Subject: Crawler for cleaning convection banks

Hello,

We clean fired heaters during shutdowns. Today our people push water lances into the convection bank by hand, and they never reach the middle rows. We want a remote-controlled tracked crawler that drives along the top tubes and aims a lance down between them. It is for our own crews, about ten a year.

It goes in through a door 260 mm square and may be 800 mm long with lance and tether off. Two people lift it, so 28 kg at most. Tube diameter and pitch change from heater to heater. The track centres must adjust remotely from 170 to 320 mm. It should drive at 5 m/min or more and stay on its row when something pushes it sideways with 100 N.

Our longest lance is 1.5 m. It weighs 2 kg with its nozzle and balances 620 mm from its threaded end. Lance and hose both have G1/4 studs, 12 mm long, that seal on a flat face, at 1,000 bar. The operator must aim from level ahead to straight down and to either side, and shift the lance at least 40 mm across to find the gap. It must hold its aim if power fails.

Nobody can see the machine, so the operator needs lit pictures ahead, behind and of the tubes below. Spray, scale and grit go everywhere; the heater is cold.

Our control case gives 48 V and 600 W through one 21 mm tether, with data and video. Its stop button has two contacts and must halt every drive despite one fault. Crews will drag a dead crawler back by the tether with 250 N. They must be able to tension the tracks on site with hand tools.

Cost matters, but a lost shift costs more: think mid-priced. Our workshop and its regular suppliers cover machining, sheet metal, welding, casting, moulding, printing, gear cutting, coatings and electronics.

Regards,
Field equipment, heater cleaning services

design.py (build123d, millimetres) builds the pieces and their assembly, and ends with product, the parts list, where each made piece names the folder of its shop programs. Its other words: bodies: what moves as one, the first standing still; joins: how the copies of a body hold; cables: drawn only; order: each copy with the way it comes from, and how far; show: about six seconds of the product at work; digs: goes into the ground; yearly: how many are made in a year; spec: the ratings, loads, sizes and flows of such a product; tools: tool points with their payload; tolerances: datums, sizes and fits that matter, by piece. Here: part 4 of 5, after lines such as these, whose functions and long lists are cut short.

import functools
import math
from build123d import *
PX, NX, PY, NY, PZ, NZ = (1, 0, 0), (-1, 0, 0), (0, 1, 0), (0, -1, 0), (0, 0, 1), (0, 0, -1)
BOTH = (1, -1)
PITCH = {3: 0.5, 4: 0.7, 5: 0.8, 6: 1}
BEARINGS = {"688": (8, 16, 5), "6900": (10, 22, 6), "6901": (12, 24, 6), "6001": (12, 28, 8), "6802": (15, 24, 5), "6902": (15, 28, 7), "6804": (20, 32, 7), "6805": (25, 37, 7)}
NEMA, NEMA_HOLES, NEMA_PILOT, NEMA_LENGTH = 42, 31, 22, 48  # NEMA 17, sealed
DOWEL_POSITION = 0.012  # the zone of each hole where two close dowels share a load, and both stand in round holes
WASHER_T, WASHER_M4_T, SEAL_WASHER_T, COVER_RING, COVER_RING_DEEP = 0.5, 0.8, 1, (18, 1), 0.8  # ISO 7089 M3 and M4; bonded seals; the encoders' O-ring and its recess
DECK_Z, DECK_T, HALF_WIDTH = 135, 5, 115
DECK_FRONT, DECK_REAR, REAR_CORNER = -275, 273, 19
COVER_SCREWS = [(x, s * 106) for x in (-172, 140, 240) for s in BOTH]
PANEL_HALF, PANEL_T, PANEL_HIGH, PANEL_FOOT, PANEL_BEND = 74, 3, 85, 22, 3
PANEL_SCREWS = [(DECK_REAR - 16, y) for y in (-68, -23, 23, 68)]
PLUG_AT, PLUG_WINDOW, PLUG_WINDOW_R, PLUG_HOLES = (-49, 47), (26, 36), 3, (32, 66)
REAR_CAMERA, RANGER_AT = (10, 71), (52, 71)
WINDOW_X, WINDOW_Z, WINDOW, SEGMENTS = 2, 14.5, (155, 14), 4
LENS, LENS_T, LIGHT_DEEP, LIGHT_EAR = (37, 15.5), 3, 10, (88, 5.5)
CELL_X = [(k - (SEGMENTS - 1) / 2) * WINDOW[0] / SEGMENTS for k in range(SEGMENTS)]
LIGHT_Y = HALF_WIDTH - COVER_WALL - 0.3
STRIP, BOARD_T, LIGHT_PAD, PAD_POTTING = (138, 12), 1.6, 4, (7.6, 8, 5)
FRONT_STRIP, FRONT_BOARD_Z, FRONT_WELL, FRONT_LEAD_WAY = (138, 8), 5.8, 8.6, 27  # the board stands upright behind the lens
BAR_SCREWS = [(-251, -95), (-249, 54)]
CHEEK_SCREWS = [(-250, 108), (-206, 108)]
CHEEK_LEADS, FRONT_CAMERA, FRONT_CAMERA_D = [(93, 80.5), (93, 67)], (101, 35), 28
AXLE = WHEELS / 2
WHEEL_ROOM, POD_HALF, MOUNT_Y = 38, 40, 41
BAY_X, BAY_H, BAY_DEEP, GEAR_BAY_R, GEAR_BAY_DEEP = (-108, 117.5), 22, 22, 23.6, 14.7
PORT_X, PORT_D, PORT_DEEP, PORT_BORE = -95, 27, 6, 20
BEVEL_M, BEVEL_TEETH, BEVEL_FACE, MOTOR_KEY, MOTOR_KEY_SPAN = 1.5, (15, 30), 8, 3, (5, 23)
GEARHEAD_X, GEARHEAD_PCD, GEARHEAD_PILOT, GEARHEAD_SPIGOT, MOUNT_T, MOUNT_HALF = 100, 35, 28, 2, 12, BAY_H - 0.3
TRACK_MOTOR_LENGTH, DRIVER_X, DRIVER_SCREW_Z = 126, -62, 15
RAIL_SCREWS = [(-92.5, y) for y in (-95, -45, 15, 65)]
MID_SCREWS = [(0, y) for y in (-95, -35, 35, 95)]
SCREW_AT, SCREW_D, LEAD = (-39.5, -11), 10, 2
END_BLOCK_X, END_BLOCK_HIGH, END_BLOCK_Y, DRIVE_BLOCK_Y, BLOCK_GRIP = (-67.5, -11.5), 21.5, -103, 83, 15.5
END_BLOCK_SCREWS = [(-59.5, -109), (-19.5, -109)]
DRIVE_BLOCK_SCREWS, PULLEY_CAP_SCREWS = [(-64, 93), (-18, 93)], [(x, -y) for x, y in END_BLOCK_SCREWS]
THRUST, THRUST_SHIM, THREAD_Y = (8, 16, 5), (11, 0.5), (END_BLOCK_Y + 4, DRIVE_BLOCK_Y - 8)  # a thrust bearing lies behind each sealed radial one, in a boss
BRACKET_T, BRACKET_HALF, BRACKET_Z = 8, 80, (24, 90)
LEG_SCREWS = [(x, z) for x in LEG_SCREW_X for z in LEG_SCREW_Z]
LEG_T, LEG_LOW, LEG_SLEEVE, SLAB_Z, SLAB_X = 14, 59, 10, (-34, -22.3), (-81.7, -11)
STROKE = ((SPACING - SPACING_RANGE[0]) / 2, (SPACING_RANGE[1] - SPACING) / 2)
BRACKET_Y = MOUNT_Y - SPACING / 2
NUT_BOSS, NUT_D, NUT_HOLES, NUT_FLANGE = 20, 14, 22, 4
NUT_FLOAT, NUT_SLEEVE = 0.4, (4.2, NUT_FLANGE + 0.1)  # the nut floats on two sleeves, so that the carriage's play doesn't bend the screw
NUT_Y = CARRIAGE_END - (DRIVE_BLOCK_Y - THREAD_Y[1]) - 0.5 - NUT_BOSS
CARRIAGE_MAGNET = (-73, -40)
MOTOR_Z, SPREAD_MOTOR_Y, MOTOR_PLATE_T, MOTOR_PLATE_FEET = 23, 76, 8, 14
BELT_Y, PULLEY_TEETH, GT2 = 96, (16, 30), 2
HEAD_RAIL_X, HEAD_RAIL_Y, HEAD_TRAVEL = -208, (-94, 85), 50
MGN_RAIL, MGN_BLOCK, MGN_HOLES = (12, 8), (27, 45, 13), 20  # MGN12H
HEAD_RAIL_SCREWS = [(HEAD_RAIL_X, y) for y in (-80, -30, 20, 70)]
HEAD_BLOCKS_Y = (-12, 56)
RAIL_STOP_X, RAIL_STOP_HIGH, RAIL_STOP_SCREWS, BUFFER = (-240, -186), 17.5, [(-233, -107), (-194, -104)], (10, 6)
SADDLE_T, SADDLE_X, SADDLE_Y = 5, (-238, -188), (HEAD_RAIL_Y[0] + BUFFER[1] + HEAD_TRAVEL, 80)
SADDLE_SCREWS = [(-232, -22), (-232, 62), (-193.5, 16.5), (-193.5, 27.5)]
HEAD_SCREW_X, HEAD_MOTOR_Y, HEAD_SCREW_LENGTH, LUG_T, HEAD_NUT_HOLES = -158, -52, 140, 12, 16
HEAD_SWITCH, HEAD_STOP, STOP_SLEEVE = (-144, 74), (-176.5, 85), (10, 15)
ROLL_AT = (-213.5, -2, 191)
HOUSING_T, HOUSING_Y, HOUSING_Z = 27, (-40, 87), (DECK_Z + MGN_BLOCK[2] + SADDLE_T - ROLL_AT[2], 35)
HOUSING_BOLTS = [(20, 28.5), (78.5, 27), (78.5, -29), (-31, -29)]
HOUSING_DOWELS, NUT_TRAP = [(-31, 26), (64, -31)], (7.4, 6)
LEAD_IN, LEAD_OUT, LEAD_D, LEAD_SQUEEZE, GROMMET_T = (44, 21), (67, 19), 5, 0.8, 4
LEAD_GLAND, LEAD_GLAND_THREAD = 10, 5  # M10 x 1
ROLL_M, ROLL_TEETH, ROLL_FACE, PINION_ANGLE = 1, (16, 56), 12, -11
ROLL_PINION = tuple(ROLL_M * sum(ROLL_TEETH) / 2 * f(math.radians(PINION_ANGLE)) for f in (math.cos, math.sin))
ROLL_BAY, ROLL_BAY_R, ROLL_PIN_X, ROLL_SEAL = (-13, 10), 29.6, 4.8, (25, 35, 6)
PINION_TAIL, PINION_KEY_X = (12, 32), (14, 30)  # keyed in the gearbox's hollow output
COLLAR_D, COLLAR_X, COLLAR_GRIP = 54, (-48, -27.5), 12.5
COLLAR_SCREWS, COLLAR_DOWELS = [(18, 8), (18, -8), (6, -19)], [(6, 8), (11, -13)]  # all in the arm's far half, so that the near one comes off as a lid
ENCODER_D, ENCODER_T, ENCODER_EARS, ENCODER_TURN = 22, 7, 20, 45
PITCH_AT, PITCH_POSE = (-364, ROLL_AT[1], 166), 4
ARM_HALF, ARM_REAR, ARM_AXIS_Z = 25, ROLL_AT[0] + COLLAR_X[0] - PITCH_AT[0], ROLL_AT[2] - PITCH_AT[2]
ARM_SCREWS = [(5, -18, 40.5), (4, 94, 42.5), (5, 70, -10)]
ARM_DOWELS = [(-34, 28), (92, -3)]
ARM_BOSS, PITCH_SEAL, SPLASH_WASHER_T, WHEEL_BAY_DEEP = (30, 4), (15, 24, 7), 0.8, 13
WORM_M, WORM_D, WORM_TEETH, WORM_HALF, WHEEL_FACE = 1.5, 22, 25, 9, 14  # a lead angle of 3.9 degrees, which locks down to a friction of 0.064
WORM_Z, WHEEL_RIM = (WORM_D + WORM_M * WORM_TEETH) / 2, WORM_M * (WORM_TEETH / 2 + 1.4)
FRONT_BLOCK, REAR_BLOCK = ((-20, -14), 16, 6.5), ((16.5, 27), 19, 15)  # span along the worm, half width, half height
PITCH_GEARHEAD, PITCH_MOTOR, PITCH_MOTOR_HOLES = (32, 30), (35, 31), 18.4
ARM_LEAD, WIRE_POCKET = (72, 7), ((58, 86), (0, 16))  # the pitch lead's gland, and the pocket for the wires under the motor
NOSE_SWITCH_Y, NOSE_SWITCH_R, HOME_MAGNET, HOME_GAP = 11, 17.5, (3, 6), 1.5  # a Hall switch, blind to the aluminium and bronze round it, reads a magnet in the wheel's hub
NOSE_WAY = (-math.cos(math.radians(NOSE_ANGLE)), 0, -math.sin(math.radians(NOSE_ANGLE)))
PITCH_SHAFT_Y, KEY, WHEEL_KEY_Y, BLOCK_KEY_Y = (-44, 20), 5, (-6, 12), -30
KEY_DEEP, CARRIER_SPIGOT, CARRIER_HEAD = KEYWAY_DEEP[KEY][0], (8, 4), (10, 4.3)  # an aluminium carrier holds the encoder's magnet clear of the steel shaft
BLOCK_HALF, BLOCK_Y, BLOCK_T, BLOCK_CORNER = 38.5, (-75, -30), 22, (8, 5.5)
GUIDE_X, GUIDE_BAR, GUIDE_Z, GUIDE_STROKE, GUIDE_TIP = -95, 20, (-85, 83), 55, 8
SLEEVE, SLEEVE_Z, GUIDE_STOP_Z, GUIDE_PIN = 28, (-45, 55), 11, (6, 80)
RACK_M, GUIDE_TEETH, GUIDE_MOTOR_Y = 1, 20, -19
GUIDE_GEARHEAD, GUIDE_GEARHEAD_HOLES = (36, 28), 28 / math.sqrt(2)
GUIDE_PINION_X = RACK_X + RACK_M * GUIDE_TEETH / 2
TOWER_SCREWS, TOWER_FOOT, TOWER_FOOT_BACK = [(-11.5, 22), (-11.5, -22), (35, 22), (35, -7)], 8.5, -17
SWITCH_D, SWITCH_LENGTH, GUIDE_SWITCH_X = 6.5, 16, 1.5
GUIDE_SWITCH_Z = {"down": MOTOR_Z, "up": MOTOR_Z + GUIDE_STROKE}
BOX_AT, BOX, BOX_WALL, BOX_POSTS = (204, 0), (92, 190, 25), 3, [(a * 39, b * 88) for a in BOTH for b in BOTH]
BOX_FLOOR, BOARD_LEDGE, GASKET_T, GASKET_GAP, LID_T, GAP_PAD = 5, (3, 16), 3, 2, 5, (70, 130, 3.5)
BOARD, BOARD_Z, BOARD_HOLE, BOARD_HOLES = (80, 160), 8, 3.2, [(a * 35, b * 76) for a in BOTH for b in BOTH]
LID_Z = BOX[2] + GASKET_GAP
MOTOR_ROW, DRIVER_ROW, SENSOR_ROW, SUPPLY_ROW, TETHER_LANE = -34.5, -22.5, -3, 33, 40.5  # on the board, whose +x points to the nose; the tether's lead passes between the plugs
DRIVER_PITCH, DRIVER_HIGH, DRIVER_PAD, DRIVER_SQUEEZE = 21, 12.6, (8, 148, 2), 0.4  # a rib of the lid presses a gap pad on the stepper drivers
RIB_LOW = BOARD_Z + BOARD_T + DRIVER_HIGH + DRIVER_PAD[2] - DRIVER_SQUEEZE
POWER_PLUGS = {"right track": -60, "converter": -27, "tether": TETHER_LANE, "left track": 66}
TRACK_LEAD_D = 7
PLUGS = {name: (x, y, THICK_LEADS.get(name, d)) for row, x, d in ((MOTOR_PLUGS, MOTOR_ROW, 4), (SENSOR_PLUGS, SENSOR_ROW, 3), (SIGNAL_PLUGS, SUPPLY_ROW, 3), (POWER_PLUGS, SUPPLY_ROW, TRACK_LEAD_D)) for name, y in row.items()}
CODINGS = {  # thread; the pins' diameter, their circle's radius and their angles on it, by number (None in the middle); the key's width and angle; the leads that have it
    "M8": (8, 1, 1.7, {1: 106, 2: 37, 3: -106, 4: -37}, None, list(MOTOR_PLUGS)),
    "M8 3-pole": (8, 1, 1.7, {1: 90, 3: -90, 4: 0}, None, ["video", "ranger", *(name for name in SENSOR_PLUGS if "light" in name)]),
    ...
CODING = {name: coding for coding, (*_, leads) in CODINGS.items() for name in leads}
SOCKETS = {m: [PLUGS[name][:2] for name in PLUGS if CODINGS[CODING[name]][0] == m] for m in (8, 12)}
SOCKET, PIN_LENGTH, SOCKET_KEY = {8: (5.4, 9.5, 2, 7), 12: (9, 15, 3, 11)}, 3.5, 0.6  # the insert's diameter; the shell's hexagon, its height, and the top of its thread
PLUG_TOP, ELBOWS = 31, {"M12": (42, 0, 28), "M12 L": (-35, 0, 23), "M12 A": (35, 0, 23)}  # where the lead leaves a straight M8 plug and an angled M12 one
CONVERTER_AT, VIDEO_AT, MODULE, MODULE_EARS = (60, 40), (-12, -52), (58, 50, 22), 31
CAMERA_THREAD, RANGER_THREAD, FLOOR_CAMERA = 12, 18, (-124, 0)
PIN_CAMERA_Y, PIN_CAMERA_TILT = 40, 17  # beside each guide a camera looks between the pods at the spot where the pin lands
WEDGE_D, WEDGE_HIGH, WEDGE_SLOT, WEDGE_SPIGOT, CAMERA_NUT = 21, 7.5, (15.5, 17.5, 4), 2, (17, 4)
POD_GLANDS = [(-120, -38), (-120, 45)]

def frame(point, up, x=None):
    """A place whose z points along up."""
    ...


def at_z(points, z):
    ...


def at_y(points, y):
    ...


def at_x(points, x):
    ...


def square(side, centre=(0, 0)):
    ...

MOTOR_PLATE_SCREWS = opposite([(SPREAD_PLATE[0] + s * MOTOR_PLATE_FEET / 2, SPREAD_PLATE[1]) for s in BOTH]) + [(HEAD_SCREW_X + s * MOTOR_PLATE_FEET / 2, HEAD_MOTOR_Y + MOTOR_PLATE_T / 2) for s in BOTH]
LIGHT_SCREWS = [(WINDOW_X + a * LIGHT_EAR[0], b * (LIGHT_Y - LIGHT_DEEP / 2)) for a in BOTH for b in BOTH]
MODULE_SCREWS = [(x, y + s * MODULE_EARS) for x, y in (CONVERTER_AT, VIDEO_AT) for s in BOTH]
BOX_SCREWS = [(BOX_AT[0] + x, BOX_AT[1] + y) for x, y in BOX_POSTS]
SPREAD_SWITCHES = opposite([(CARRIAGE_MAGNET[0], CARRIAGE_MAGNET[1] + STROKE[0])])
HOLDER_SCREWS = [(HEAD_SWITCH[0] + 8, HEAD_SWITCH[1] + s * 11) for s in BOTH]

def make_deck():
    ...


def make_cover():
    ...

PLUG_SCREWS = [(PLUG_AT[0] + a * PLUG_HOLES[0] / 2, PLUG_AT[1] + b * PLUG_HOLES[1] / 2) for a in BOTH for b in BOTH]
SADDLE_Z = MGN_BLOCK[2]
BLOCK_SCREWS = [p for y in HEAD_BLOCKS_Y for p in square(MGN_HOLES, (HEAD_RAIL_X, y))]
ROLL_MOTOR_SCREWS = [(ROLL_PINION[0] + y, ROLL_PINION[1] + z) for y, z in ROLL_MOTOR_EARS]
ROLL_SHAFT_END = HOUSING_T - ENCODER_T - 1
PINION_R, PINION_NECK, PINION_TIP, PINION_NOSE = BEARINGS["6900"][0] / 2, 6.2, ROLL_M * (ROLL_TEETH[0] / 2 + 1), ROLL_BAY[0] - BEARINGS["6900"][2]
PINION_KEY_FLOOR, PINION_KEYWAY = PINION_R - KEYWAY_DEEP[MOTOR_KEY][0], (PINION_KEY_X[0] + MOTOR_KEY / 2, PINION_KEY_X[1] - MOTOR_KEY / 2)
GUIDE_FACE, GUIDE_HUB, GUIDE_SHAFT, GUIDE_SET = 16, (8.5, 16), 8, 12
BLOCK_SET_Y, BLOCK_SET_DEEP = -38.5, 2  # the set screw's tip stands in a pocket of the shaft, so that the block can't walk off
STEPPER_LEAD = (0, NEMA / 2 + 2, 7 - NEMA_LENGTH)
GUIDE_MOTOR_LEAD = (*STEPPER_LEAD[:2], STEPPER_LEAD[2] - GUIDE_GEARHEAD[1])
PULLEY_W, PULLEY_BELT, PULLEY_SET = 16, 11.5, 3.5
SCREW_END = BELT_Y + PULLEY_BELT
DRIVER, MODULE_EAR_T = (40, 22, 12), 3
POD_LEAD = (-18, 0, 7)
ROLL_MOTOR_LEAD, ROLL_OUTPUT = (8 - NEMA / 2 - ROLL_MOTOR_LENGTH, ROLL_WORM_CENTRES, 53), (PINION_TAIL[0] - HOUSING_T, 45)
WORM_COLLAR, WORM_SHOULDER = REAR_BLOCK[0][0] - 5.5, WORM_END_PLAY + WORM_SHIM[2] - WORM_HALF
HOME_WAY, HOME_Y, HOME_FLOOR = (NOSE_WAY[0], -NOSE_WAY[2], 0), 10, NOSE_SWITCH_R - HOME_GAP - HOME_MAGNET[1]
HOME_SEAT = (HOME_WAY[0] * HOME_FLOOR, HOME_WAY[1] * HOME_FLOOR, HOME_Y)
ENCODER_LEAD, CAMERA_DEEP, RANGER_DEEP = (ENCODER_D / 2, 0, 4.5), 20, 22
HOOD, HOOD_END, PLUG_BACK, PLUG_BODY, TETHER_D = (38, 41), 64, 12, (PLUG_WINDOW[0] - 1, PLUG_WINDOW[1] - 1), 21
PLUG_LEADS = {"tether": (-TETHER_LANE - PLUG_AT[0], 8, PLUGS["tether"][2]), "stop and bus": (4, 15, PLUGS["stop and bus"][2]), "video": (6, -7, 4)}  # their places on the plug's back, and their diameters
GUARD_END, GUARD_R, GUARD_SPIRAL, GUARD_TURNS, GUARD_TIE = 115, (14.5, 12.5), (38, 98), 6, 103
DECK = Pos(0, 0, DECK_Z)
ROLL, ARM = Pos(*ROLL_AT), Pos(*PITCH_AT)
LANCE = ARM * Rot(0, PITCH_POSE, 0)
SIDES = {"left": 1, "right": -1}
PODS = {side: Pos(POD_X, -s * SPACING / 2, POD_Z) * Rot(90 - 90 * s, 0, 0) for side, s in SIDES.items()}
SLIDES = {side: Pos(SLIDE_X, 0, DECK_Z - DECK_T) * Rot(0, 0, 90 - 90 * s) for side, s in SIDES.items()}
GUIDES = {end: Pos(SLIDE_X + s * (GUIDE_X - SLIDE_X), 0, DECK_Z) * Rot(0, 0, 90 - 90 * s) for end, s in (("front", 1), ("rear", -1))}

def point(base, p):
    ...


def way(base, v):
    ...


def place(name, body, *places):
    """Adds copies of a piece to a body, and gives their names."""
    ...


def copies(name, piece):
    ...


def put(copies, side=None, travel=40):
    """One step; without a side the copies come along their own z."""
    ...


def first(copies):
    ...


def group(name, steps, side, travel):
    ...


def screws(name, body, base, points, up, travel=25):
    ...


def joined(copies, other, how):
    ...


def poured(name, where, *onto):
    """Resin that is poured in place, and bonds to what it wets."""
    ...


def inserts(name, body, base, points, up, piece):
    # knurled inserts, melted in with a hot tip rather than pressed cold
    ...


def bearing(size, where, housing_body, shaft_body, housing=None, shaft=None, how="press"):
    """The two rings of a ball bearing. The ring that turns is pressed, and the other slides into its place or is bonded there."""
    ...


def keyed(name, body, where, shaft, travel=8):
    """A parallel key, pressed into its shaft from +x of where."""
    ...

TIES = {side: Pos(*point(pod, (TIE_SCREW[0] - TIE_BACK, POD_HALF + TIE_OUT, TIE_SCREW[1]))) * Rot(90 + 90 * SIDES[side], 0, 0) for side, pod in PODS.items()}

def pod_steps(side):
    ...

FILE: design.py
def slide_steps(side):
    slide, pod, turning = SLIDES[side], f"{side} pod", f"{side} spread screw"
    on_axis = lambda y, up=PY, x=PZ: slide * frame((SCREW_AT[0], y, SCREW_AT[1]), up, x)
    ahead, back = way(slide, PY), way(slide, NY)
    nut_screws = [(SCREW_AT[0] + s * NUT_HOLES / 2, SCREW_AT[1]) for s in BOTH]
    carriage, screw = place("Carriage", pod, slide), place("Spread screw", turning, on_axis(0))
    end, drive = place("End block", "frame", slide), place("Drive block", "frame", slide)

    def bearings(block_copy, y, into, out):
        mouth, wide = on_axis(y, into), BEARINGS["688"][2]
        return [first(block_copy), put(place("Screw thrust bearing", "frame", mouth * Pos(0, 0, wide + THRUST_SHIM[1])), out, 14), put(place("Thrust shim", turning, mouth * Pos(0, 0, wide)), out, 8),
                put(bearing("688", mouth, "frame", turning, block_copy, screw, "glue"), out, 8)]

    pulley = on_axis(SCREW_END, NY)
    steps = [first(carriage), inserts("Insert M3", pod, slide, at_y(nut_screws, NUT_Y), NY, carriage),
             put(joined(place("Leg sleeve", pod, *(slide * frame((x, BRACKET_Y + BRACKET_T + LEG_T, z + DECK_T - DECK_Z), NY) for x, z in LEG_SCREWS)), carriage, "glue"), travel=18),
             put(joined(place("Magnet", pod, slide * Pos(*CARRIAGE_MAGNET, -5)), carriage, "glue"), travel=6),
             put(place("Spread nut", pod, on_axis(NUT_Y, NY, PX)), travel=22), screws("Nut sleeve", pod, slide, at_y(nut_screws, NUT_Y), NY, 6),
             screws("Washer M3", pod, slide, at_y(nut_screws, NUT_Y - NUT_SLEEVE[1]), NY, 4), screws("Nut screw", pod, slide, at_y(nut_screws, NUT_Y - NUT_SLEEVE[1] - WASHER_T), NY, 12),
             put(screw, ahead, 140),
             *group(f"{side} end block", bearings(end, THREAD_Y[0], NY, ahead), back, 14),
             *group(f"{side} drive block", bearings(drive, THREAD_Y[1], PY, back), ahead, 36), put(place("Screw pulley", turning, pulley), ahead, 20),
             screws("Set screw M3x5", turning, pulley, [(8.5, 0, PULLEY_SET)], PX, 10)]
    return [{"group": f"{side} slide", "steps": steps}, {"put": [f"@{side} slide"], "path": [way(slide, (-7, 0, 0)), [0, 0, -80]]},
            put(place("Outer rail", "frame", slide), way(slide, NX), 25), screws("Rail screw", "frame", slide, at_z(RAIL_SCREWS, DECK_T), PZ),
            screws("Block screw", "frame", slide, at_z(END_BLOCK_SCREWS + DRIVE_BLOCK_SCREWS, -BLOCK_GRIP), NZ, 35)]


def plate_screws(face):
    """The four screws and washers that clamp a stepper to its plate."""
    return [screws("Washer M3", "frame", face, at_z(square(NEMA_HOLES), MOTOR_PLATE_T), PZ, 4), screws("Stepper screw", "frame", face, at_z(square(NEMA_HOLES), MOTOR_PLATE_T + WASHER_T), PZ, 14)]


SPREAD_MOTORS = {side: slide * frame((SCREW_AT[0], SPREAD_MOTOR_Y, DECK_T + MOTOR_Z), PY, NX) for side, slide in SLIDES.items()}
GUIDE_MOTORS = {end: guide * frame((GUIDE_PINION_X, GUIDE_MOTOR_Y, MOTOR_Z), PY, NX) for end, guide in GUIDES.items()}
GUIDE_SWITCHES = {(end, at): guide * frame((GUIDE_SWITCH_X, GUIDE_BAR / 2 + 0.6, z), PY) for end, guide in GUIDES.items() for at, z in GUIDE_SWITCH_Z.items()}
HEAD_MOTOR = DECK * frame((HEAD_SCREW_X, HEAD_MOTOR_Y, MOTOR_Z), PY, NX)
HEAD_STEPPER_PLACE = HEAD_MOTOR * Rot(0, 0, 90)  # its lead leaves rearward, as the roll motor slides over it


def spread_motor_steps(side):
    face, body = SPREAD_MOTORS[side], f"{side} spread motor"
    pulley = face * Pos(0, 0, BELT_Y - PULLEY_BELT - SPREAD_MOTOR_Y) * Rot(0, 0, 90)
    return [
        put(place("Stepper", "frame", face) + place("Stepper shaft", body, face * Rot(0, 0, 90)), way(face, NZ), 28), *plate_screws(face),
        put(place("Motor pulley", body, pulley), travel=20), screws("Set screw M3x6", body, pulley, [(8, 0, PULLEY_SET)], PX, 10),
        {"put": place("Toothed belt", "frame", SLIDES[side] * Pos(SCREW_AT[0], BELT_Y, SCREW_AT[1])), "in_place": "wound"},  # dropped through the deck, and over both pulleys' open ends
        put(place("Pulley cap", "frame", SLIDES[side]), NZ, 32), screws("Block screw", "frame", SLIDES[side], at_z(PULLEY_CAP_SCREWS, -BLOCK_GRIP), NZ, 35)]


def guide_steps(end):
    guide, body, motor = GUIDES[end], f"{end} guide", f"{end} guide motor"
    tower, bar = place("Guide tower", "frame", guide), place("Guide bar", body, guide)
    pinion = guide * frame((GUIDE_PINION_X, 0, MOTOR_Z), NY)
    rack = [first(bar), put(joined(place("Guide pin", body, guide * Pos(0, 0, GUIDE_TIP - DECK_Z)), bar, "press"), NZ, 45),
            screws("Guide flag screw", body, guide, [(GUIDE_SWITCH_X, GUIDE_BAR / 2, GUIDE_SWITCH_Z["up"])], PY, 12)]
    face = GUIDE_MOTORS[end]
    steps = [first(tower), put(place("Guide gearmotor", "frame", face) + place("Guide gearmotor shaft", motor, face * Rot(0, 0, 180)), way(face, NZ), 28),
             screws("Guide motor screw", "frame", face, at_z(square(GUIDE_GEARHEAD_HOLES), -SLEEVE / 2 - GUIDE_MOTOR_Y), PZ, 14),
             *group(f"{end} bar", rack, PZ, 190),
             put(place("Guide pinion", motor, pinion), way(guide, PY), 45), screws("Set screw M4x5", motor, pinion, [(GUIDE_HUB[0], 0, GUIDE_SET)], PX, 10),
             put(joined(place("Stop pin", "frame", guide * frame((-GUIDE_BAR / 2 + 7, 0, GUIDE_STOP_Z), NX)), tower, "glue"), travel=18),
             put(joined(place("Proximity switch", "frame", *(GUIDE_SWITCHES[end, at] for at in GUIDE_SWITCH_Z)), tower, "glue"), travel=15)]
    return group(f"{end} guide", steps, PZ, 140) + [screws("Washer M4", "frame", guide, at_z(TOWER_SCREWS, TOWER_FOOT), PZ, 4), screws("Tower screw", "frame", guide, at_z(TOWER_SCREWS, TOWER_FOOT + WASHER_M4_T), PZ, 16)]


WORM = ARM * frame((0, 0, WORM_Z), PX, NZ) * Rot(0, 0, (270 - PITCH_POSE) * WORM_TEETH)
PITCH_ENCODER = ARM * frame((0, ARM_HALF, 0), PY, PZ) * Rot(0, 0, -ENCODER_TURN)
NOSE_SWITCH = ARM * frame((NOSE_WAY[0] * NOSE_SWITCH_R, NOSE_SWITCH_Y, NOSE_WAY[2] * NOSE_SWITCH_R), NOSE_WAY)
ARM_GLAND = ARM * frame(*at_y([ARM_LEAD], ARM_HALF), PY)
ROLL_AXIS = ROLL * frame((0, 0, 0), PX)
ROLL_ENCODER = ROLL_AXIS * Pos(0, 0, HOUSING_T - ENCODER_T) * Rot(0, 0, ENCODER_TURN)
ROLL_MOTOR = ROLL_AXIS * Pos(*ROLL_PINION, HOUSING_T)

def arm_steps():
    right, left, collar = place("Arm right half", "arm", ARM), place("Arm left half", "arm", ARM), place("Collar", "arm", ROLL_AXIS)
    axis, on_worm = LANCE * frame((0, 0, 0), PY), lambda x, up=PX: ARM * frame((x, 0, WORM_Z), up)
    shaft, wheel, lance = place("Pitch shaft", "lance block", axis), place("Worm wheel", "lance block", axis), place("Lance block", "lance block", LANCE)
    rear, front = place("Worm rear block", "arm", ARM * Pos(0, 0, WORM_Z)), place("Worm front block", "arm", ARM * Pos(0, 0, WORM_Z))
    key = lambda y, turn=0: axis * Rot(0, 0, turn) * Pos(7.5 - KEY_DEEP, 0, y)
    worm_set = [first(rear), put(joined(place("Worm rear bush", "arm", on_worm(REAR_BLOCK[0][0])), rear, "press"), NX, 10),
                put(place("Pitch gearmotor", "arm", on_worm(REAR_BLOCK[0][1], NX)) + place("Pitch gearmotor shaft", "worm", WORM * frame((0, 0, REAR_BLOCK[0][1]), NZ)), PX, 18),
                screws("Pitch motor screw", "arm", ARM, at_x(square(PITCH_MOTOR_HOLES, (0, WORM_Z)), REAR_BLOCK[0][0]), NX, 20),
                put(place("Rear thrust bearing", "arm", on_worm(WORM_COLLAR)), NX, 12), put(place("Worm", "worm", WORM), NX, 20),
                put(place("Worm shim", "worm", on_worm(WORM_SHOULDER, NX)), NX, 14),  # chosen after a dry fit in the far half, with a dial gauge on the worm
                put(place("Front thrust bearing", "arm", on_worm(FRONT_BLOCK[0][1])), NX, 14),
                *group("worm front block", [first(front), put(joined(place("Worm front bush", "arm", on_worm(FRONT_BLOCK[0][0])), front, "press"), NX, 10)], NX, 10)]
    wheel_set = [first(shaft), keyed("Wheel key", "lance block", key(WHEEL_KEY_Y[1]), shaft), put(wheel, PY, 32),
                 put(joined(place("Home magnet", "lance block", axis * frame(HOME_SEAT, HOME_WAY, PZ)), wheel, "glue"), travel=10),
                 *[put(bearing("6902", ARM * frame((0, s * WHEEL_BAY_DEEP, 0), (0, s, 0)), "arm", "lance block", shaft=shaft), travel=35) for s in BOTH],
                 put(joined(place("Magnet carrier", "lance block", axis * Pos(0, 0, PITCH_SHAFT_Y[1])), shaft, "glue"), travel=6)]
    gearing = [{"group": "worm set", "steps": worm_set}, {"group": "wheel set", "steps": wheel_set}, first(["@wheel set"]), put(["@worm set"], PZ, 30)]
    steps = [first(right), put(joined(place("Dowel 4x12", "arm", *(ARM * frame((x, 6, z), NY) for x, z in ARM_DOWELS)), right, "press"), travel=14),
             put(place("Lead gland", "arm", ARM_GLAND), travel=10),  # the pitch lead comes through housing and gland by its bare end, and is joined to the motor's wires in the dry
             *group("pitch gearing", gearing, NY, 45),
             *group("arm left half", [first(left), put(joined(place("Pitch seal", "arm", ARM * frame((0, -ARM_HALF - ARM_BOSS[1], 0), PY)), left, "press"), NY, 8)], NY, 50),
             screws("Arm screw M5", "arm", ARM, [(x, m - ARM_HALF, z) for m, x, z in ARM_SCREWS if m == 5], NY, 36),  # greased; the halves close on flange sealant
             screws("Arm screw M4", "arm", ARM, [(x, m - ARM_HALF, z) for m, x, z in ARM_SCREWS if m == 4], NY, 36),
             put(place("Splash washer", "lance block", axis * Pos(0, 0, BLOCK_Y[1])), NY, 20),  # it covers the seal above and below the block
             put(place("Block key", "lance block", key(BLOCK_KEY_Y, 180)), way(axis, NX), 8), put(lance, NY, 20),
             screws("Set screw M5x12", "lance block", LANCE, [(7.5 - BLOCK_SET_DEEP + 12, BLOCK_SET_Y, 0)], PX, 35),
             put(place("Encoder ring", "arm", PITCH_ENCODER * Pos(0, 0, -COVER_RING_DEEP / 2)), travel=5),
             put(place("Encoder", "arm", PITCH_ENCODER), travel=10), screws("Encoder screw", "arm", PITCH_ENCODER, [(0, s * ENCODER_EARS, 2.5) for s in BOTH], PZ, 12),
             put(joined(place("Hall switch", "arm", NOSE_SWITCH), right, "glue"), travel=20),
             put(joined(place("Dowel 4x12", "arm", *(ROLL_AXIS * Pos(y, z, COLLAR_X[0] - 6) for y, z in COLLAR_DOWELS)), collar, "press"), travel=14),
             put(collar, PX, 12), screws("Collar screw", "arm", ROLL_AXIS, at_z(COLLAR_SCREWS, COLLAR_X[0] + COLLAR_GRIP), PZ, 32),
             put(joined(place("Encoder magnet", "arm", ROLL_AXIS * Pos(0, 0, ROLL_SHAFT_END - 3)), collar, "glue"), travel=6)]
    return group("arm", steps, NX, 55)


def head_steps():
    front, rear = place("Housing front half", "head", ROLL), place("Housing rear half", "head", ROLL)
    collar, turn = ["Collar-1"], ROLL_AXIS * Pos(*ROLL_PINION, 0) * Rot(0, 0, PINION_ANGLE + 180 / ROLL_TEETH[0])
    wheel, pinion = place("Roll wheel", "arm", ROLL_AXIS * Rot(0, 0, PINION_ANGLE)), place("Roll pinion", "roll motor", turn)
    output = place("Roll gearmotor shaft", "roll motor", turn * Pos(0, 0, HOUSING_T))
    spring_pin = place("Roll wheel pin", "arm", ROLL_AXIS * frame((0, -18, ROLL_PIN_X), PY))
    for piece in (wheel, collar):
        joined(spring_pin, piece, "press")
    rail = place("Head rail", "frame", DECK * Pos(HEAD_RAIL_X, 0, 0)) + place("Head rail block", "head", *(DECK * Pos(HEAD_RAIL_X, y, 0) for y in HEAD_BLOCKS_Y))
    steps = [first(front), put(joined(place("Roll seal", "head", ROLL_AXIS * Pos(0, 0, -HOUSING_T)), front, "press"), NX, 8),
             put(place("Housing nut", "head", *(ROLL * frame((NUT_TRAP[1] - HOUSING_T, y, z), NX) for y, z in HOUSING_BOLTS)), travel=10),
             put(joined(place("Grommet", "head", ROLL * frame((-HOUSING_T, *LEAD_IN), NX)), front, "press"), travel=8),
             put(joined(place("Dowel 4x12", "head", *(ROLL_AXIS * Pos(y, z, -6) for y, z in HOUSING_DOWELS)), front, "press"), travel=14),
             *arm_steps(), put(bearing("6805", ROLL_AXIS * Pos(0, 0, ROLL_BAY[0] - BEARINGS["6805"][2]), "head", "arm", shaft=collar), PX, 42),
             *group("roll pinion", [first(pinion), keyed("Pinion key", "roll motor", turn * Pos(PINION_KEY_FLOOR, 0, PINION_KEY_X[1]), pinion),
                                    put(bearing("6900", turn * Pos(0, 0, PINION_NOSE), "head", "roll motor", shaft=pinion), NX, 8)], PX, 25),
             put(wheel, PX), put(spring_pin), put(bearing("6804", ROLL_AXIS * Pos(0, 0, ROLL_BAY[1]), "head", "arm", shaft=collar), PX, 14),
             *group("housing rear half", [first(rear), put(place("Lead gland", "head", ROLL * frame((HOUSING_T, *LEAD_OUT), PX, PZ)), travel=10)], PX, 36),
             screws("Housing bolt", "head", ROLL, at_x(HOUSING_BOLTS, HOUSING_T - 8), PX, 56),  # greased; the halves and the gearmotor's pilot close on flange sealant
             put(place("Encoder ring", "head", ROLL_ENCODER * Pos(0, 0, -COVER_RING_DEEP / 2)), travel=12),
             put(place("Encoder", "head", ROLL_ENCODER), travel=12), screws("Encoder screw", "head", ROLL_ENCODER, [(0, s * ENCODER_EARS, 2.5) for s in BOTH], PZ, 14),
             put(place("Roll gearmotor", "head", ROLL_MOTOR) + output, PX, 25),
             screws("Screw M4x12", "head", ROLL, at_x(ROLL_MOTOR_SCREWS, HOUSING_T + 6), PX, 16),
             *group("saddle", [first(rail), put(place("Saddle", "head", DECK), PZ, 10), screws("Rail block screw", "head", DECK, at_z(BLOCK_SCREWS, SADDLE_Z + SADDLE_T), PZ, 12)], NZ, 30),
             screws("Saddle screw", "head", DECK, at_z(SADDLE_SCREWS, SADDLE_Z), NZ, 16)]
    nut = DECK * frame((HEAD_SCREW_X, SADDLE_Y[1], MOTOR_Z), PY)
    return [put(place("Head stepper", "frame", HEAD_STEPPER_PLACE) + place("Head screw", "head screw", HEAD_MOTOR), NY, 160),
            *plate_screws(HEAD_MOTOR),
            {"group": "head", "steps": steps}, {"put": ["@head"], "path": [[0, 26, 0], [0, 0, 120]]}, screws("Head rail screw", "frame", DECK, at_z(HEAD_RAIL_SCREWS, -DECK_T), NZ, 14),
            put(place("Head nut", "head", nut), travel=26), screws("Head nut screw", "head", nut, [(s * HEAD_NUT_HOLES / 2, 0, 3.5) for s in BOTH], PZ, 14),
            put(place("Stop sleeve", "frame", DECK * Pos(*HEAD_STOP, 0))), screws("Stop screw", "frame", DECK, at_z([HEAD_STOP], STOP_SLEEVE[1]), PZ)]


SIDE_LIGHTS = {side: DECK * Pos(WINDOW_X, -s * LIGHT_Y, 0) * Rot(0, 0, 90 - 90 * s) for side, s in SIDES.items()}
FRONT_BOARD = DECK * frame((DECK_FRONT + FRONT_WELL, 0, FRONT_BOARD_Z), NX, NY)
BOX_PLACE, PANEL = DECK * Pos(*BOX_AT, 0) * Rot(0, 0, 180), DECK * Pos(DECK_REAR, 0, 0)
PLUG_PLACES = {name: BOX_PLACE * Pos(x, y, LID_Z + LID_T) for name, (x, y, _) in PLUGS.items()}
TETHER = PANEL * frame((0, *PLUG_AT), PX)
HEAD_HOME = DECK * frame((*HEAD_SWITCH, MOTOR_Z), PX)
CAMERA_SLOTS = {end: guide * Pos(0, PIN_CAMERA_Y, -DECK_T / 2) for end, guide in GUIDES.items()}
PIN_CAMERAS = {end: at * Rot(180 - PIN_CAMERA_TILT, 0, 0) * Pos(0, 0, WEDGE_HIGH) for end, at in CAMERA_SLOTS.items()}


def controller_steps():
    """The box is closed and tested on the bench; on the robot, each lead only plugs into its lid."""
    box, board, lid = place("Controller box", "frame", BOX_PLACE), place("Controller board", "frame", BOX_PLACE * Pos(0, 0, BOARD_Z)), place("Box lid", "frame", BOX_PLACE * Pos(0, 0, LID_Z))
    on_lid = {m: [BOX_PLACE * Pos(x, y, LID_Z + LID_T) for x, y in spots] for m, spots in SOCKETS.items()}
    coded = {coding: [PLUG_PLACES[name] for name in leads] for coding, (*_, leads) in CODINGS.items()}
    pad = place("Driver pad", "frame", BOX_PLACE * Pos(DRIVER_ROW, 0, RIB_LOW + DRIVER_SQUEEZE - DRIVER_PAD[2] / 2))
    steps = [first(box), put(joined(place("Gap pad", "frame", BOX_PLACE * Pos(0, 0, (BOX_FLOOR + BOARD_Z) / 2)), box, "glue")),
             *group("controller board", [first(board), *[put(joined(place(f"Socket insert {coding}", "frame", *at), board, "solder"), travel=6) for coding, at in coded.items()]], PZ, 40),
             screws("Board screw", "frame", BOX_PLACE, at_z(BOARD_HOLES, BOARD_Z + BOARD_T), PZ),
             put(place("Box gasket", "frame", BOX_PLACE * Pos(0, 0, BOX[2] + (GASKET_GAP - GASKET_T) / 2))), *group("box lid", [first(lid), put(joined(pad, lid, "glue"), NZ, 6)], PZ, 30),
             screws("Screw M4x12", "frame", BOX_PLACE, at_z(BOX_POSTS, LID_Z + LID_T), PZ), *[put(place(f"Socket shell M{m}", "frame", *on_lid[m]), travel=20) for m in SOCKETS]]
    return group("controller", steps, PZ, 50) + [screws("Box screw", "frame", DECK, at_z(BOX_SCREWS, -DECK_T), NZ, 16),
                                                 *[put(place(f"Plug {coding}", "frame", *at), travel=10 if coding not in ELBOWS else 35) for coding, at in coded.items()]]


def fitting_steps():
    """Lights, sensors, electrics and the covers on the deck."""
    deck, steps = ["Deck-1"], []
    for side, base in SIDE_LIGHTS.items():
        light, board = place("Side light", "frame", base), place("Light board", "frame", base * frame((0, LIGHT_DEEP, WINDOW_Z), NY))
        steps += group(f"{side} light", [first(light), put(joined(place("Side lens", "frame", *(base * frame((x, LENS_T, WINDOW_Z), NY) for x in CELL_X)), light, "glue"), travel=6),
                                         put(joined(board, light, "glue"), way(base, PY), 6), poured("Light potting", base * frame((LIGHT_PAD - STRIP[0] / 2, LIGHT_DEEP, WINDOW_Z), PY), board)], PZ, 50)
    steps += [screws("Screw M4x10", "frame", DECK, at_z(LIGHT_SCREWS, LIGHT_EAR[1]), PZ, 14),
              put(joined(place("Hall switch", "frame", *(DECK * Pos(x, y, -DECK_T - 0.5) for x, y in SPREAD_SWITCHES)), deck, "glue"), travel=10),
              put(place("Camera", "frame", DECK * frame((*FLOOR_CAMERA, -DECK_T), NZ)), travel=22),
              put(place("Gland", "frame", *(DECK * Pos(x, y, 0) for x, y in POD_GLANDS)), travel=12),
              put(place("Converter", "frame", DECK * Pos(*CONVERTER_AT, 0)) + place("Video encoder", "frame", DECK * Pos(*VIDEO_AT, 0))),
              screws("Screw M4x8", "frame", DECK, at_z(MODULE_SCREWS, MODULE_EAR_T), PZ, 12)]
    holder = place("Switch holder", "frame", DECK * Pos(HOLDER_SCREWS[0][0], HEAD_SWITCH[1], 0))
    steps += group("head home switch", [first(holder), put(joined(place("Proximity switch", "frame", HEAD_HOME), holder, "glue"), travel=20)], PX, 20)
    panel, plug, shell = place("Rear panel", "frame", PANEL), place("Tether plug", "frame", TETHER), place("Back shell", "frame", TETHER * Pos(0, 0, -PANEL_T))
    guard, tie = place("Bend guard", "frame", TETHER * Pos(0, 0, HOOD_END)), place("Guard tie", "frame", TETHER * Pos(0, 0, HOOD_END + GUARD_TIE))
    steps += [screws("Screw M4x10", "frame", DECK, at_z(HOLDER_SCREWS, 5), PZ, 14),
              *group("rear panel", [first(panel), put(plug), screws("Encoder screw", "frame", PANEL, at_x(PLUG_SCREWS, 4), PX),  # wired, tested and potted on the bench, with the plug's back upward
                                    put(joined(shell, panel, "glue"), NX, 15), poured("Plug potting", TETHER, shell, plug)], PZ, 40),
              screws("Screw M4x8", "frame", DECK, at_z(PANEL_SCREWS, PANEL_T), PZ, 12),
              *controller_steps(),
              put(place("Camera", "frame", PANEL * frame((0, *REAR_CAMERA), PX)) + place("Distance sensor", "frame", PANEL * frame((0, *RANGER_AT), PX))),
              put(guard), {"put": joined(tie, guard, "tie"), "in_place": "tied"}]
    stop = place("Rail stop", "frame", DECK)
    steps += group("rail stop", [first(stop), put(joined(place("Buffer", "frame", DECK * frame((SADDLE_X[0] + 9, HEAD_RAIL_Y[0], 12), PY)), stop, "glue"), travel=8)], NY, 20)
    steps += [screws("Rail stop screw", "frame", DECK, at_z(RAIL_STOP_SCREWS, RAIL_STOP_HIGH - 6), PZ)]
    cheek = place("Cheek", "frame", DECK)
    steps += group("cheek", [first(cheek), inserts("Insert M4", "frame", DECK, at_z(CHEEK_SCREWS, 0), NZ, cheek),
                             put(joined(place("Front camera", "frame", DECK * frame((DECK_FRONT, *FRONT_CAMERA), NX)), cheek, "glue"), travel=22),
                             put(joined(place("Split grommet", "frame", *(DECK * frame(p, NX) for p in at_x(CHEEK_LEADS, ROLL_AT[0] - HOUSING_T))), cheek, "press"), travel=8)], PY, 40)
    cover = place("Cover", "frame", DECK)
    steps += group("cover", [first(cover), inserts("Insert M4", "frame", DECK, at_z(COVER_SCREWS, 0), NZ, cover)], PZ, 110)
    return steps + [screws("Cover screw", "frame", DECK, at_z(CHEEK_SCREWS + COVER_SCREWS, -DECK_T), NZ, 16)]


def robot_steps():
    steps = [first(place("Deck", "frame", DECK)), put(place("Motor plate", "frame", *SPREAD_MOTORS.values(), HEAD_MOTOR), PZ),
             screws("Motor plate screw", "frame", DECK, at_z(MOTOR_PLATE_SCREWS, -DECK_T), NZ),
             put(place("Middle rail", "frame", SLIDES["left"]), NZ), screws("Rail screw", "frame", SLIDES["left"], at_z(MID_SCREWS, DECK_T), PZ)]
    for side in SIDES:
        steps += slide_steps(side) + spread_motor_steps(side)
    for end, camera in PIN_CAMERAS.items():
        steps += [put(place("Camera wedge", "frame", CAMERA_SLOTS[end] * Rot(turn, 0, 0)), travel=8) for turn in (0, 180)]
        steps += [put(place("Camera", "frame", camera), travel=25), screws("Camera nut", "frame", camera, [(0, 0, -2 * WEDGE_HIGH)], NZ, 10)]
    bar, board = place("Light bar", "frame", DECK), place("Front light board", "frame", FRONT_BOARD)
    steps += group("light bar", [first(bar), inserts("Insert M4", "frame", DECK, at_z(BAR_SCREWS, 0), NZ, bar),
                                 *group("front light board", [first(joined(board, bar, "glue")), poured("Front light potting", FRONT_BOARD * frame((LIGHT_PAD - FRONT_STRIP[0] / 2, 0, 0), NZ), board)], NX, 20),  # its lead is through the bar before it is soldered
                                 put(joined(place("Front lens", "frame", DECK * frame((DECK_FRONT, 0, 0), PX)), bar, "glue"), NX, 6)], PZ, 50)
    steps += [screws("Cover screw", "frame", DECK, at_z(BAR_SCREWS, -DECK_T), NZ, 16)]
    return steps + head_steps() + guide_steps("front") + guide_steps("rear") + fitting_steps() + pod_steps("left") + pod_steps("right")


ORDER = robot_steps()


# Cables
BEND, CAMERA_LANE = 3.4, 184  # a bend's radius in diameters; the height of the cameras' leads


def run(d, finish, *stops):
    """A cable through corner points, each with its bend."""
    body, marks, through = "frame", [], []
    for stop in stops:
        if isinstance(stop, str):
            body = stop
        else:
            marks.append((body, Vector(*stop[0]), Vector(*stop[1]).normalized()) if len(stop) == 2 else (body, Vector(*stop), None))
    for k, (body, here, given) in enumerate(marks):
        come = (here - marks[k - 1][1]).normalized() if k else None
        go = (marks[k + 1][1] - here).normalized() if k + 1 < len(marks) else None
        if given or not come or not go or come.get_angle(go) < 2:
            spots = [(here, given or come or go)]
        else:
            cut = BEND * d * math.tan(math.radians(come.get_angle(go)) / 2)
            spots = [(here - come * cut, come), (here + go * cut, go)]
        through += [[body, [round(v, 1) for v in p], [round(v, 3) for v in w]] for p, w in spots]
    return {"d": d, "finish": finish, "through": through}


def wire(plug, *stops, finish="black rubber", lift=0):
    """From its plug on the controller's lid along a lane under the cover; a pair (x, y) lies in that lane."""
    d, angled = PLUGS[plug][2], plug in POWER_PLUGS
    start = point(PLUG_PLACES[plug], ELBOWS[CODING[plug]] if angled else (0, 0, PLUG_TOP))
    lane = start[2] + (0 if angled else math.ceil(BEND * d) + lift)
    bend = [] if angled else [(*start[:2], lane)]
    return run(d, finish, start, *bend, *[(*s, lane) if len(s) == 2 and not isinstance(s[0], (str, tuple, list)) else s for s in stops])


def down(p):
    """The end of a run that drops from its lane onto p."""
    return tuple(p[:2]), tuple(p)


def into(base, p, side, clear):
    """The end of a run that enters a part at p from a side."""
    return point(base, tuple(a + clear * b for a, b in zip(p, side))), point(base, p)

def cables():
    video = lambda k, y=0: point(DECK, (VIDEO_AT[0] + 9 * k, VIDEO_AT[1] + y, MODULE[2]))
    to_video = lambda k, y=0: ((*video(k, y)[:2], CAMERA_LANE), video(k, y))
    switch_tail = (0, 0, SWITCH_LENGTH)
    lead_x, lead_z = ROLL_AT[0] - HOUSING_T, [DECK_Z + z for _, z in CHEEK_LEADS]
    lead_y, arm_lead = CHEEK_LEADS[0][0], point(ARM, (ARM_LEAD[0], 2, WORM_Z - PITCH_MOTOR[0] / 2))
    plug_back = lambda name, out=0: point(TETHER, (*PLUG_LEADS[name][:2], -PLUG_BACK - out))
    pin_camera = lambda end: into(PIN_CAMERAS[end], (0, 0, -CAMERA_DEEP), NZ, 41)[::-1]
    light_end = lambda side: into(SIDE_LIGHTS[side], (LIGHT_PAD - STRIP[0] / 2, LIGHT_DEEP + 1.5, WINDOW_Z), PX, 26)
    switch_end = lambda end, at: into(GUIDE_SWITCHES[end, at], switch_tail, PZ, 14)
    pod_end = lambda side: (point(PODS[side], (PORT_X + POD_LEAD[0], MOUNT_Y + POD_LEAD[2], 0)), PX)
    gland = lambda k: (POD_GLANDS[k], ((*POD_GLANDS[k], DECK_Z - 8), NZ))
    tied = lambda side, turn, heading: (point(TIES[side], (0, turn * TRACK_LEAD_D / 2, 0)), heading)
    head_end = into(HEAD_STEPPER_PLACE, STEPPER_LEAD, PY, 26)
    front_pad = into(FRONT_BOARD, (LIGHT_PAD - FRONT_STRIP[0] / 2, 0, 0), NZ, PAD_POTTING[2] + 10.5)
    out = [
        wire("head", (160, -72), (-80, -72), tuple(head_end[0][:2]), *head_end),
        wire("right spread", (170, -63), (120, -63), *down(point(SPREAD_MOTORS["right"], STEPPER_LEAD))),
        wire("left spread", *down(point(SPREAD_MOTORS["left"], STEPPER_LEAD))),
        wire("front guide", (160, -67), (-20, -67), *down(point(GUIDE_MOTORS["front"], GUIDE_MOTOR_LEAD))),
        wire("rear guide", *down(point(GUIDE_MOTORS["rear"], GUIDE_MOTOR_LEAD))),
        wire("roll", (60, 26), (10, -48), ((-30, -54, 208), NX), ((-70, -70, 205), NX), "head", (point(ROLL_MOTOR, ROLL_MOTOR_LEAD), NX)),
        # the three grey leads loop behind the arm, with 100 mm to spare for half a turn of roll each way
        wire("pitch", (10, 66), ((-40, 54, 212), (-1, -0.2, 0)), ((-85, 74, 210), NX), "head", (point(ROLL, (HOUSING_T + 52, *LEAD_OUT)), NX), (point(ROLL, (HOUSING_T - 6, *LEAD_OUT)), NX), (point(ROLL, (6 - HOUSING_T, *LEAD_IN)), NX),
             (point(ROLL, (-HOUSING_T - 2, *LEAD_IN)), NX), ((-260, 47, 199), (-0.45, 0.45, -0.75)), ((-283, 66, 168), (-0.7, 0.35, -0.65)), "arm", ((-312, 73, 156), NX), ((-331, 73, 175), PZ),
             ((-313, 72, 193), (1, -0.1, 0)), ((-294, 58, 179), (0.25, -0.8, -0.55)), (point(ARM_GLAND, (0, 0, 16)), NY), (point(ARM_GLAND, (0, 0, -LEAD_GLAND_THREAD)), NY), (arm_lead, (0, -0.85, 0.55)), finish=GREY),
        wire("pitch encoder", (100, 70), ((-150, lead_y, lead_z[0]), NX), ((lead_x - 3, lead_y, lead_z[0]), NX), ((-306, 80, 226), (-1, -0.35, 0.03)), "arm", ((-354, 60, 226), (-0.8, -0.4, -0.35)),
             ((-373, 49, 197), (-0.15, -0.1, -1)), ((-373, 48, 176), (0.15, 0, -1)), ((-356, 47, 160), PX), ((-339, 44, 178), (0, -0.15, 1)), ((-362, 39, 204), (-1, -0.2, 0.05)), ((-378, 31, 187), (0.05, -0.3, -1)), (point(PITCH_ENCODER, ENCODER_LEAD), way(PITCH_ENCODER, NX)), finish=GREY),
        wire("pitch home", (100, 78), (-90, lead_y, lead_z[1]), ((lead_x - 3, lead_y, lead_z[1]), NX), ((-309, 88, 207), (-1, -0.15, 0)), ((-357, 76, 203), (-0.95, -0.2, -0.2)), "arm", ((-377, 72, 181), NZ), ((-359, 70, 162), PX),
             ((-342, 66, 179), (0, -0.15, 1)), ((-362, 60, 197), (-1, -0.2, 0)), ((-406, 45, 178), (-0.55, -0.5, -0.65)),
             ((-414, 22, 156), (0.15, -0.82, -0.55)), (point(NOSE_SWITCH, switch_tail), tuple(-w for w in NOSE_WAY)), finish=GREY),
        wire("roll encoder", (150, 34), ((-30, 60, 206), NX), ((-80, 80, 204), NX), "head", (-135, 57, 202), (ROLL_AT[0] + HOUSING_T + 2, 57, 204), (ROLL_AT[0] + HOUSING_T + 6, 26, 211), (point(ROLL_ENCODER, ENCODER_LEAD), way(ROLL_ENCODER, NX))),
        wire("head home", (150, 28), (-60, HEAD_SWITCH[1] + 10), (-100, HEAD_SWITCH[1]), *into(HEAD_HOME, switch_tail, PZ, 27)),
        wire("left home", (150, 16), *down((*SPREAD_SWITCHES[0], DECK_Z - DECK_T - 0.5 + SWITCH_LENGTH))),
        wire("right home", (150, -33), (122, -33), *down((*SPREAD_SWITCHES[1], DECK_Z - DECK_T - 0.5 + SWITCH_LENGTH))),
        # each guide's two switches share one plug
        wire("front switches", (155, 20), (-50, 44), tuple(switch_end("front", "down")[0][:2]), *switch_end("front", "down")),
        wire("front switches", (155, 20), (-50, 44), *switch_end("front", "up"), lift=4),
        wire("rear switches", tuple(switch_end("rear", "down")[0][:2]), *switch_end("rear", "down")),
        wire("rear switches", *switch_end("rear", "up"), lift=4),
        wire("ranger", (185, RANGER_AT[0]), (point(PANEL, (-RANGER_DEEP - 25, *RANGER_AT)), PX), point(PANEL, (-RANGER_DEEP, *RANGER_AT))),
        wire("left light", (150, -78), (light_end("left")[0][0], -92), *light_end("left")),
        wire("right light", (150, 80), (light_end("right")[0][0], 92), *light_end("right")),
        wire("front light", (150, 74), (-60, 90), (-125, 97, front_pad[0][2]), (front_pad[0][0], 97, front_pad[0][2]), *front_pad),
        wire("converter", (105, 27), *down(point(DECK, (*CONVERTER_AT, MODULE[2])))),
        wire("video", (150, 24), (110, 24), *down(video(2, 12))),
        wire("tether", plug_back("tether")),
        wire("stop and bus", (195, -TETHER_LANE), (plug_back("stop and bus", 20), PX), plug_back("stop and bus")),
        run(PLUG_LEADS["video"][2], "blue rubber", plug_back("video"), ((204, -43, 175), NX), ((180, -52.5, 175), NX), ((163, -52.5, 175), NX), ((138, -60, 175), NX), ((100, -56, CAMERA_LANE), NX), *to_video(2, -12)),
        run(3, "black rubber", point(DECK, (DECK_FRONT + CAMERA_DEEP, *FRONT_CAMERA)), (-120, FRONT_CAMERA[0], DECK_Z + FRONT_CAMERA[1]), (-70, 80, CAMERA_LANE), *to_video(-2, 12)),
        run(3, "black rubber", point(PANEL, (-CAMERA_DEEP, *REAR_CAMERA)), ((235, 10, 206), NX), ((215, 15, 206), NX), (110, 15, 206), *to_video(1, 12)),
        run(3, "black rubber", (*FLOOR_CAMERA, DECK_Z - DECK_T + CAMERA_DEEP), (*FLOOR_CAMERA, CAMERA_LANE), (-112, -26, CAMERA_LANE), *to_video(-2)),
        run(3, "black rubber", *pin_camera("front"), (-55, 45, CAMERA_LANE), *to_video(-1, 12)),
        run(3, "black rubber", *pin_camera("rear"), (100, -46, CAMERA_LANE), *to_video(0)),
        # a track's lead is moulded on the pod's connector; its bare end goes up through the deck's gland, and then gets its plug.
        # It hangs in a loop that is long enough for every gauge; the rest is coiled and tied to its pod, clear of the guide bar
        wire("left track", (90, -66), *gland(0), ((-144, -31, 103), (-1, 0.3, 0)), ((-178, -50, 104), (0, -1, 0)), "left pod", ((-165, -72, 91), (0.6, -0.35, -0.7)), tied("left", -1, NZ), ((-150, -74.5, 36), (0.5, 0, -0.85)),
             ((-110, -74.5, 14), PX), ((-68, -73, 54), PZ), ((-108, -76, 93), NX), ((-135, -80, 93), NX), tied("left", 1, NZ), ((-134, -83, 46), PX), pod_end("left")),
        wire("right track", (90, 60), *gland(1), "right pod", ((-116, 64, 75), (0.05, 0.25, -1)), ((-114, 72, 28), (0, 0.1, -1)), ((-137, 74.5, 5), NX), tied("right", -1, (-0.25, 0, 1)), ((-160, 74.5, 52), PZ), ((-136, 75, 77), PX),
             ((-112, 76, 52), NZ), ((-113, 78, 28), NZ), ((-136, 81.5, 4), NX), tied("right", 1, (-0.15, 0, 1)), ((-137, 83, 46), PX), pod_end("right")),
        run(TETHER_D, "#1e1f1b rubber", (point(TETHER, (0, 0, HOOD_END - 10)), PX), (point(TETHER, (0, 0, HOOD_END + GUARD_END)), PX), ((554, -49, 162), (0.95, 0, -0.33)), ((680, -49, 93), (0.82, 0, -0.58)), ((850, -49, TETHER_D / 2), PX))]
    for side, pod in PODS.items():
        on = lambda *points: [point(pod, (x, y, 0)) for x, y in points]
        top = BAY_DEEP - DRIVER[2]
        out += [run(4, "black rubber", f"{side} pod", *on((PORT_X, MOUNT_Y - 17), (PORT_X, -8), (DRIVER_X - 4, -8), (DRIVER_X - 4, top))),
                run(4, "black rubber", f"{side} pod", *on((DRIVER_X + 12, top), (DRIVER_X + 12, -8), (GEARHEAD_X - TRACK_MOTOR_LENGTH, -8)))]
    return out


# Materials, finishes and bought units
ALU, SHEET, STAINLESS, POM, GEAR_STEEL = "aluminium 6061-T6", "aluminium 5052-H32", "stainless steel 316", "acetal (POM)", "alloy steel 42CrMo4"
STRONG_STAINLESS = "stainless steel 420"  # hardened and tempered: the lance block to 32 HRC (yield 750 MPa), the shafts to 46 HRC and then ground
CASE_STEEL = "case-hardening steel 16MnCr5"
BLACK, HARD, BRIGHT = "#232427 anodised aluminium", "#353537 anodised aluminium", "#dededc anodised aluminium"
GLOSS, NYLON, OPAL, GREY = "#121214 paint", "#212224 plastic", "#eef8f8 plastic", "#a4a8ab rubber"
TRACK_MOTOR = "brushless DC motor 42 mm, 48 V 100 W, with Hall sensors and 79:1 planetary gearbox"
# The deck's bay is wet, as the head's opening stays open; so its motors are sealed, with a shaft seal and a moulded lead
STEPPER = "sealed stepper motor NEMA 17, IP65, 1.5 A, 0.45 N m"
HEAD_STEPPER, GUIDE_GEARMOTOR = STEPPER + ", with Tr8x2 shaft, 140 long", STEPPER + ", with 5:1 planetary gearbox"
ROLL_GEARMOTOR = "sealed stepper motor NEMA 17, IP65, 1.5 A, 0.5 N m, with self-locking 60:1 worm gearbox, 20 mm centres, 6 N m, hollow output"
PITCH_GEARMOTOR = "stepper motor NEMA 14, 1 A, 0.16 N m, with 27:1 planetary gearbox"
RESIN = "two-part polyurethane potting resin"
BALL_RAIL = "linear ball rail MGN12, black-chromed, tapped from below, with two MGN12H blocks"


def made(folder, material, finish):
    return {"folder": folder, "material": material, "finish": finish}


def standard(name):
    return {"bought": name}


def stainless(name):
    return {"bought": name, "finish": "stainless steel", "material": STAINLESS}


def wet_bearing(size):
    """Stainless, with a rubbing seal on each side (2RS) and waterproof grease."""
    return {"bought": f"BEARING {size}", "finish": "stainless steel", "material": "stainless steel 420"}


def bought(name, finish, grams, material="steel C45", **more):
    return {"bought": name, "finish": finish, "material": material, "grams": grams, **more}


def female(d, start, end, pitch=None):
    return {"male": False, "d": d, "pitch": pitch or PITCH[d], "from": list(start), "to": list(end)}


def male(d, start, end, pitch):
    return {**female(d, start, end, pitch), "male": True}


def close_dowels(points):
    """Dowel holes that are reamed to a close position, and gauged on every piece."""
    return {"features": [{"at": list(p), "position": DOWEL_POSITION} for p in points]}


STEPPER_THREADS = [female(3, (x, y, 0), (x, y, -5)) for x, y in square(NEMA_HOLES)]
COUPLING = {m: [female(m, (0, 0, low + 1), (0, 0, top), 1)] for m, (_, _, low, top) in SOCKET.items()}


# Motion
def joint(name, kind, on, moves, base, at, axis, span=None):
    return {"name": name, "type": kind, "on": on, "moves": moves, "at": point(base, at), "axis": list(axis), **({"range": list(span)} if span else {})}


def mechanism():
    joints, couples, stops, drives = [], [], [], []
    couple = lambda follows, drive, ratio, *between: couples.append({"follows": follows, "drive": drive, "ratio": ratio, "between": list(between)})
    stop = lambda name, at, *between: stops.append({"joint": name, "at": at, "between": list(between)})
    driven = lambda name, case, shaft, rated, peak, speed: drives.append({"joint": name, "by": [case, shaft], "rated": rated, "peak": peak, "speed": speed, "brake": False})
    for k, (side, s) in enumerate(SIDES.items(), 1):
        pod, slide, spread, track = PODS[side], SLIDES[side], f"{side} spread", f"{side} track"
        joints += [joint(spread, "slide", "frame", f"{side} pod", slide, (SCREW_AT[0], -30, SCREW_AT[1]), (0, -s, 0), (-STROKE[0], STROKE[1])),
                   joint(f"{spread} screw", "hinge", "frame", f"{spread} screw", slide, (SCREW_AT[0], DRIVE_BLOCK_Y, SCREW_AT[1]), (0, s, 0)),
                   joint(f"{spread} motor", "hinge", "frame", f"{spread} motor", SPREAD_MOTORS[side], (0, 0, 0), (0, s, 0)),
                   joint(track, "hinge", f"{side} pod", f"{side} sprockets", pod, (AXLE, 0, 0), NY),
                   joint(f"{side} idler", "hinge", f"{side} pod", f"{side} idler", pod, (-AXLE, 0, 0), NY),
                   joint(f"{track} motor", "hinge", f"{side} pod", f"{track} motor", pod, (GEARHEAD_X, 0, 0), PX)]
        couple(f"{spread} screw", spread, 360 / LEAD, f"Spread screw-{k}", f"Spread nut-{k}")
        couples.append({"follows": f"{spread} motor", "drive": f"{spread} screw", "between": [f"Motor pulley-{k}", f"Screw pulley-{k}"], "belt": f"Toothed belt-{k}"})
        couple(f"{track} motor", track, -s * BEVEL_TEETH[1] / BEVEL_TEETH[0], f"Bevel pinion-{k}", f"Crown wheel-{k}")
        couples += [{"follows": f"{side} idler", "drive": track, "between": [f"Idler-{k}", f"Sprocket-{n}"], "belt": f"Track belt-{k}"} for n in (2 * k - 1, 2 * k)]  # a sprocket at each edge of the belt
        stop(spread, -STROKE[0], f"Carriage-{k}", f"Drive block-{k}")
        stop(spread, STROKE[1], f"Carriage-{k}", f"End block-{k}")
        driven(track, f"Track gearmotor-{k}", f"Track gearmotor shaft-{k}", 13, 21, 156)  # 34 kgf of pull at 6.4 m/min
        driven(spread, f"Stepper-{k}", f"Stepper shaft-{k}", 460, 630, 6.4)  # 0.33 N m at 360 rpm x 30 / 16 on a 2 mm lead, 24% efficient
    joints += [joint("head slide", "slide", "frame", "head", DECK, (HEAD_RAIL_X, 22, MGN_RAIL[1]), PY, (-HEAD_TRAVEL, 0)),
               joint("head screw", "hinge", "frame", "head screw", HEAD_MOTOR, (0, 0, 0), PY),
               joint("roll", "hinge", "head", "arm", ROLL, (0, 0, 0), PX, (-180, 180)),
               joint("roll motor", "hinge", "head", "roll motor", ROLL_MOTOR, (0, 0, 0), PX),
               joint("pitch", "hinge", "arm", "lance block", ARM, (0, 0, 0), PY, (-90 - PITCH_POSE, 90 - PITCH_POSE)),
               joint("worm", "hinge", "arm", "worm", WORM, (0, 0, 0), PX)]
    couple("head screw", "head slide", -360 / LEAD, "Head screw-1", "Head nut-1")
    couple("roll motor", "roll", -ROLL_TEETH[1] / ROLL_TEETH[0], "Roll pinion-1", "Roll wheel-1")
    couple("worm", "pitch", -WORM_TEETH, "Worm-1", "Worm wheel-1")
    stop("head slide", -HEAD_TRAVEL, "Saddle-1", "Buffer-1")
    stop("head slide", 0, "Saddle-1", "Stop sleeve-1")
    driven("head slide", "Head stepper-1", "Head screw-1", 250, 380, 15)  # 0.3 N m at 450 rpm on a 2 mm lead, 28% efficient
    driven("roll", "Roll gearmotor-1", "Roll gearmotor shaft-1", 21, 28, 8.5)  # 0.31 N m at 300 rpm (0.42 when slow) x 60 x 56 / 16, 32% efficient; the lance asks 14, which is 4 at the gearbox
    driven("pitch", "Pitch gearmotor-1", "Pitch gearmotor shaft-1", 25, 31, 5.6)  # 0.11 N m at 630 rpm (0.14 when slow) x 27 x 25, 34% efficient; the lance asks 13
    for k, (end, guide) in enumerate(GUIDES.items(), 1):
        name = f"{end} guide"
        joints += [joint(name, "slide", "frame", name, guide, (0, 0, 0), NZ, (0, GUIDE_STROKE)), joint(f"{name} motor", "hinge", "frame", f"{name} motor", GUIDE_MOTORS[end], (0, 0, 0), way(guide, NY))]
        couple(f"{name} motor", name, math.degrees(2 / (RACK_M * GUIDE_TEETH)), f"Guide pinion-{k}", f"Guide bar-{k}")
        for at in (0, GUIDE_STROKE):
            stop(name, at, f"Guide bar-{k}", f"Stop pin-{k}")
        # 0.33 N m at 120 rpm x 5 on a 10 mm pitch radius, 87% efficient: it lifts against the 120 N of friction that 100 N on the pin make.
        # The processor sets the driver's current by its serial line, and lowers one guide at a time at 5/32 of it: 22 N, 30 at most, where 33 lift the tail with the lance level.
        # On a tube the motor stalls, so the guide doesn't read down and the tracks stay locked
        driven(name, f"Guide gearmotor-{k}", f"Guide gearmotor shaft-{k}", 140, 190, 25)
    return {"joints": joints, "couples": couples, "stops": stops, "drives": drives}


if __name__ == "__main__":
    assembly = Compound(children=[
        *copies("Deck", make_deck()),  # Deck
        *copies("Cover", make_cover()),  # Cover
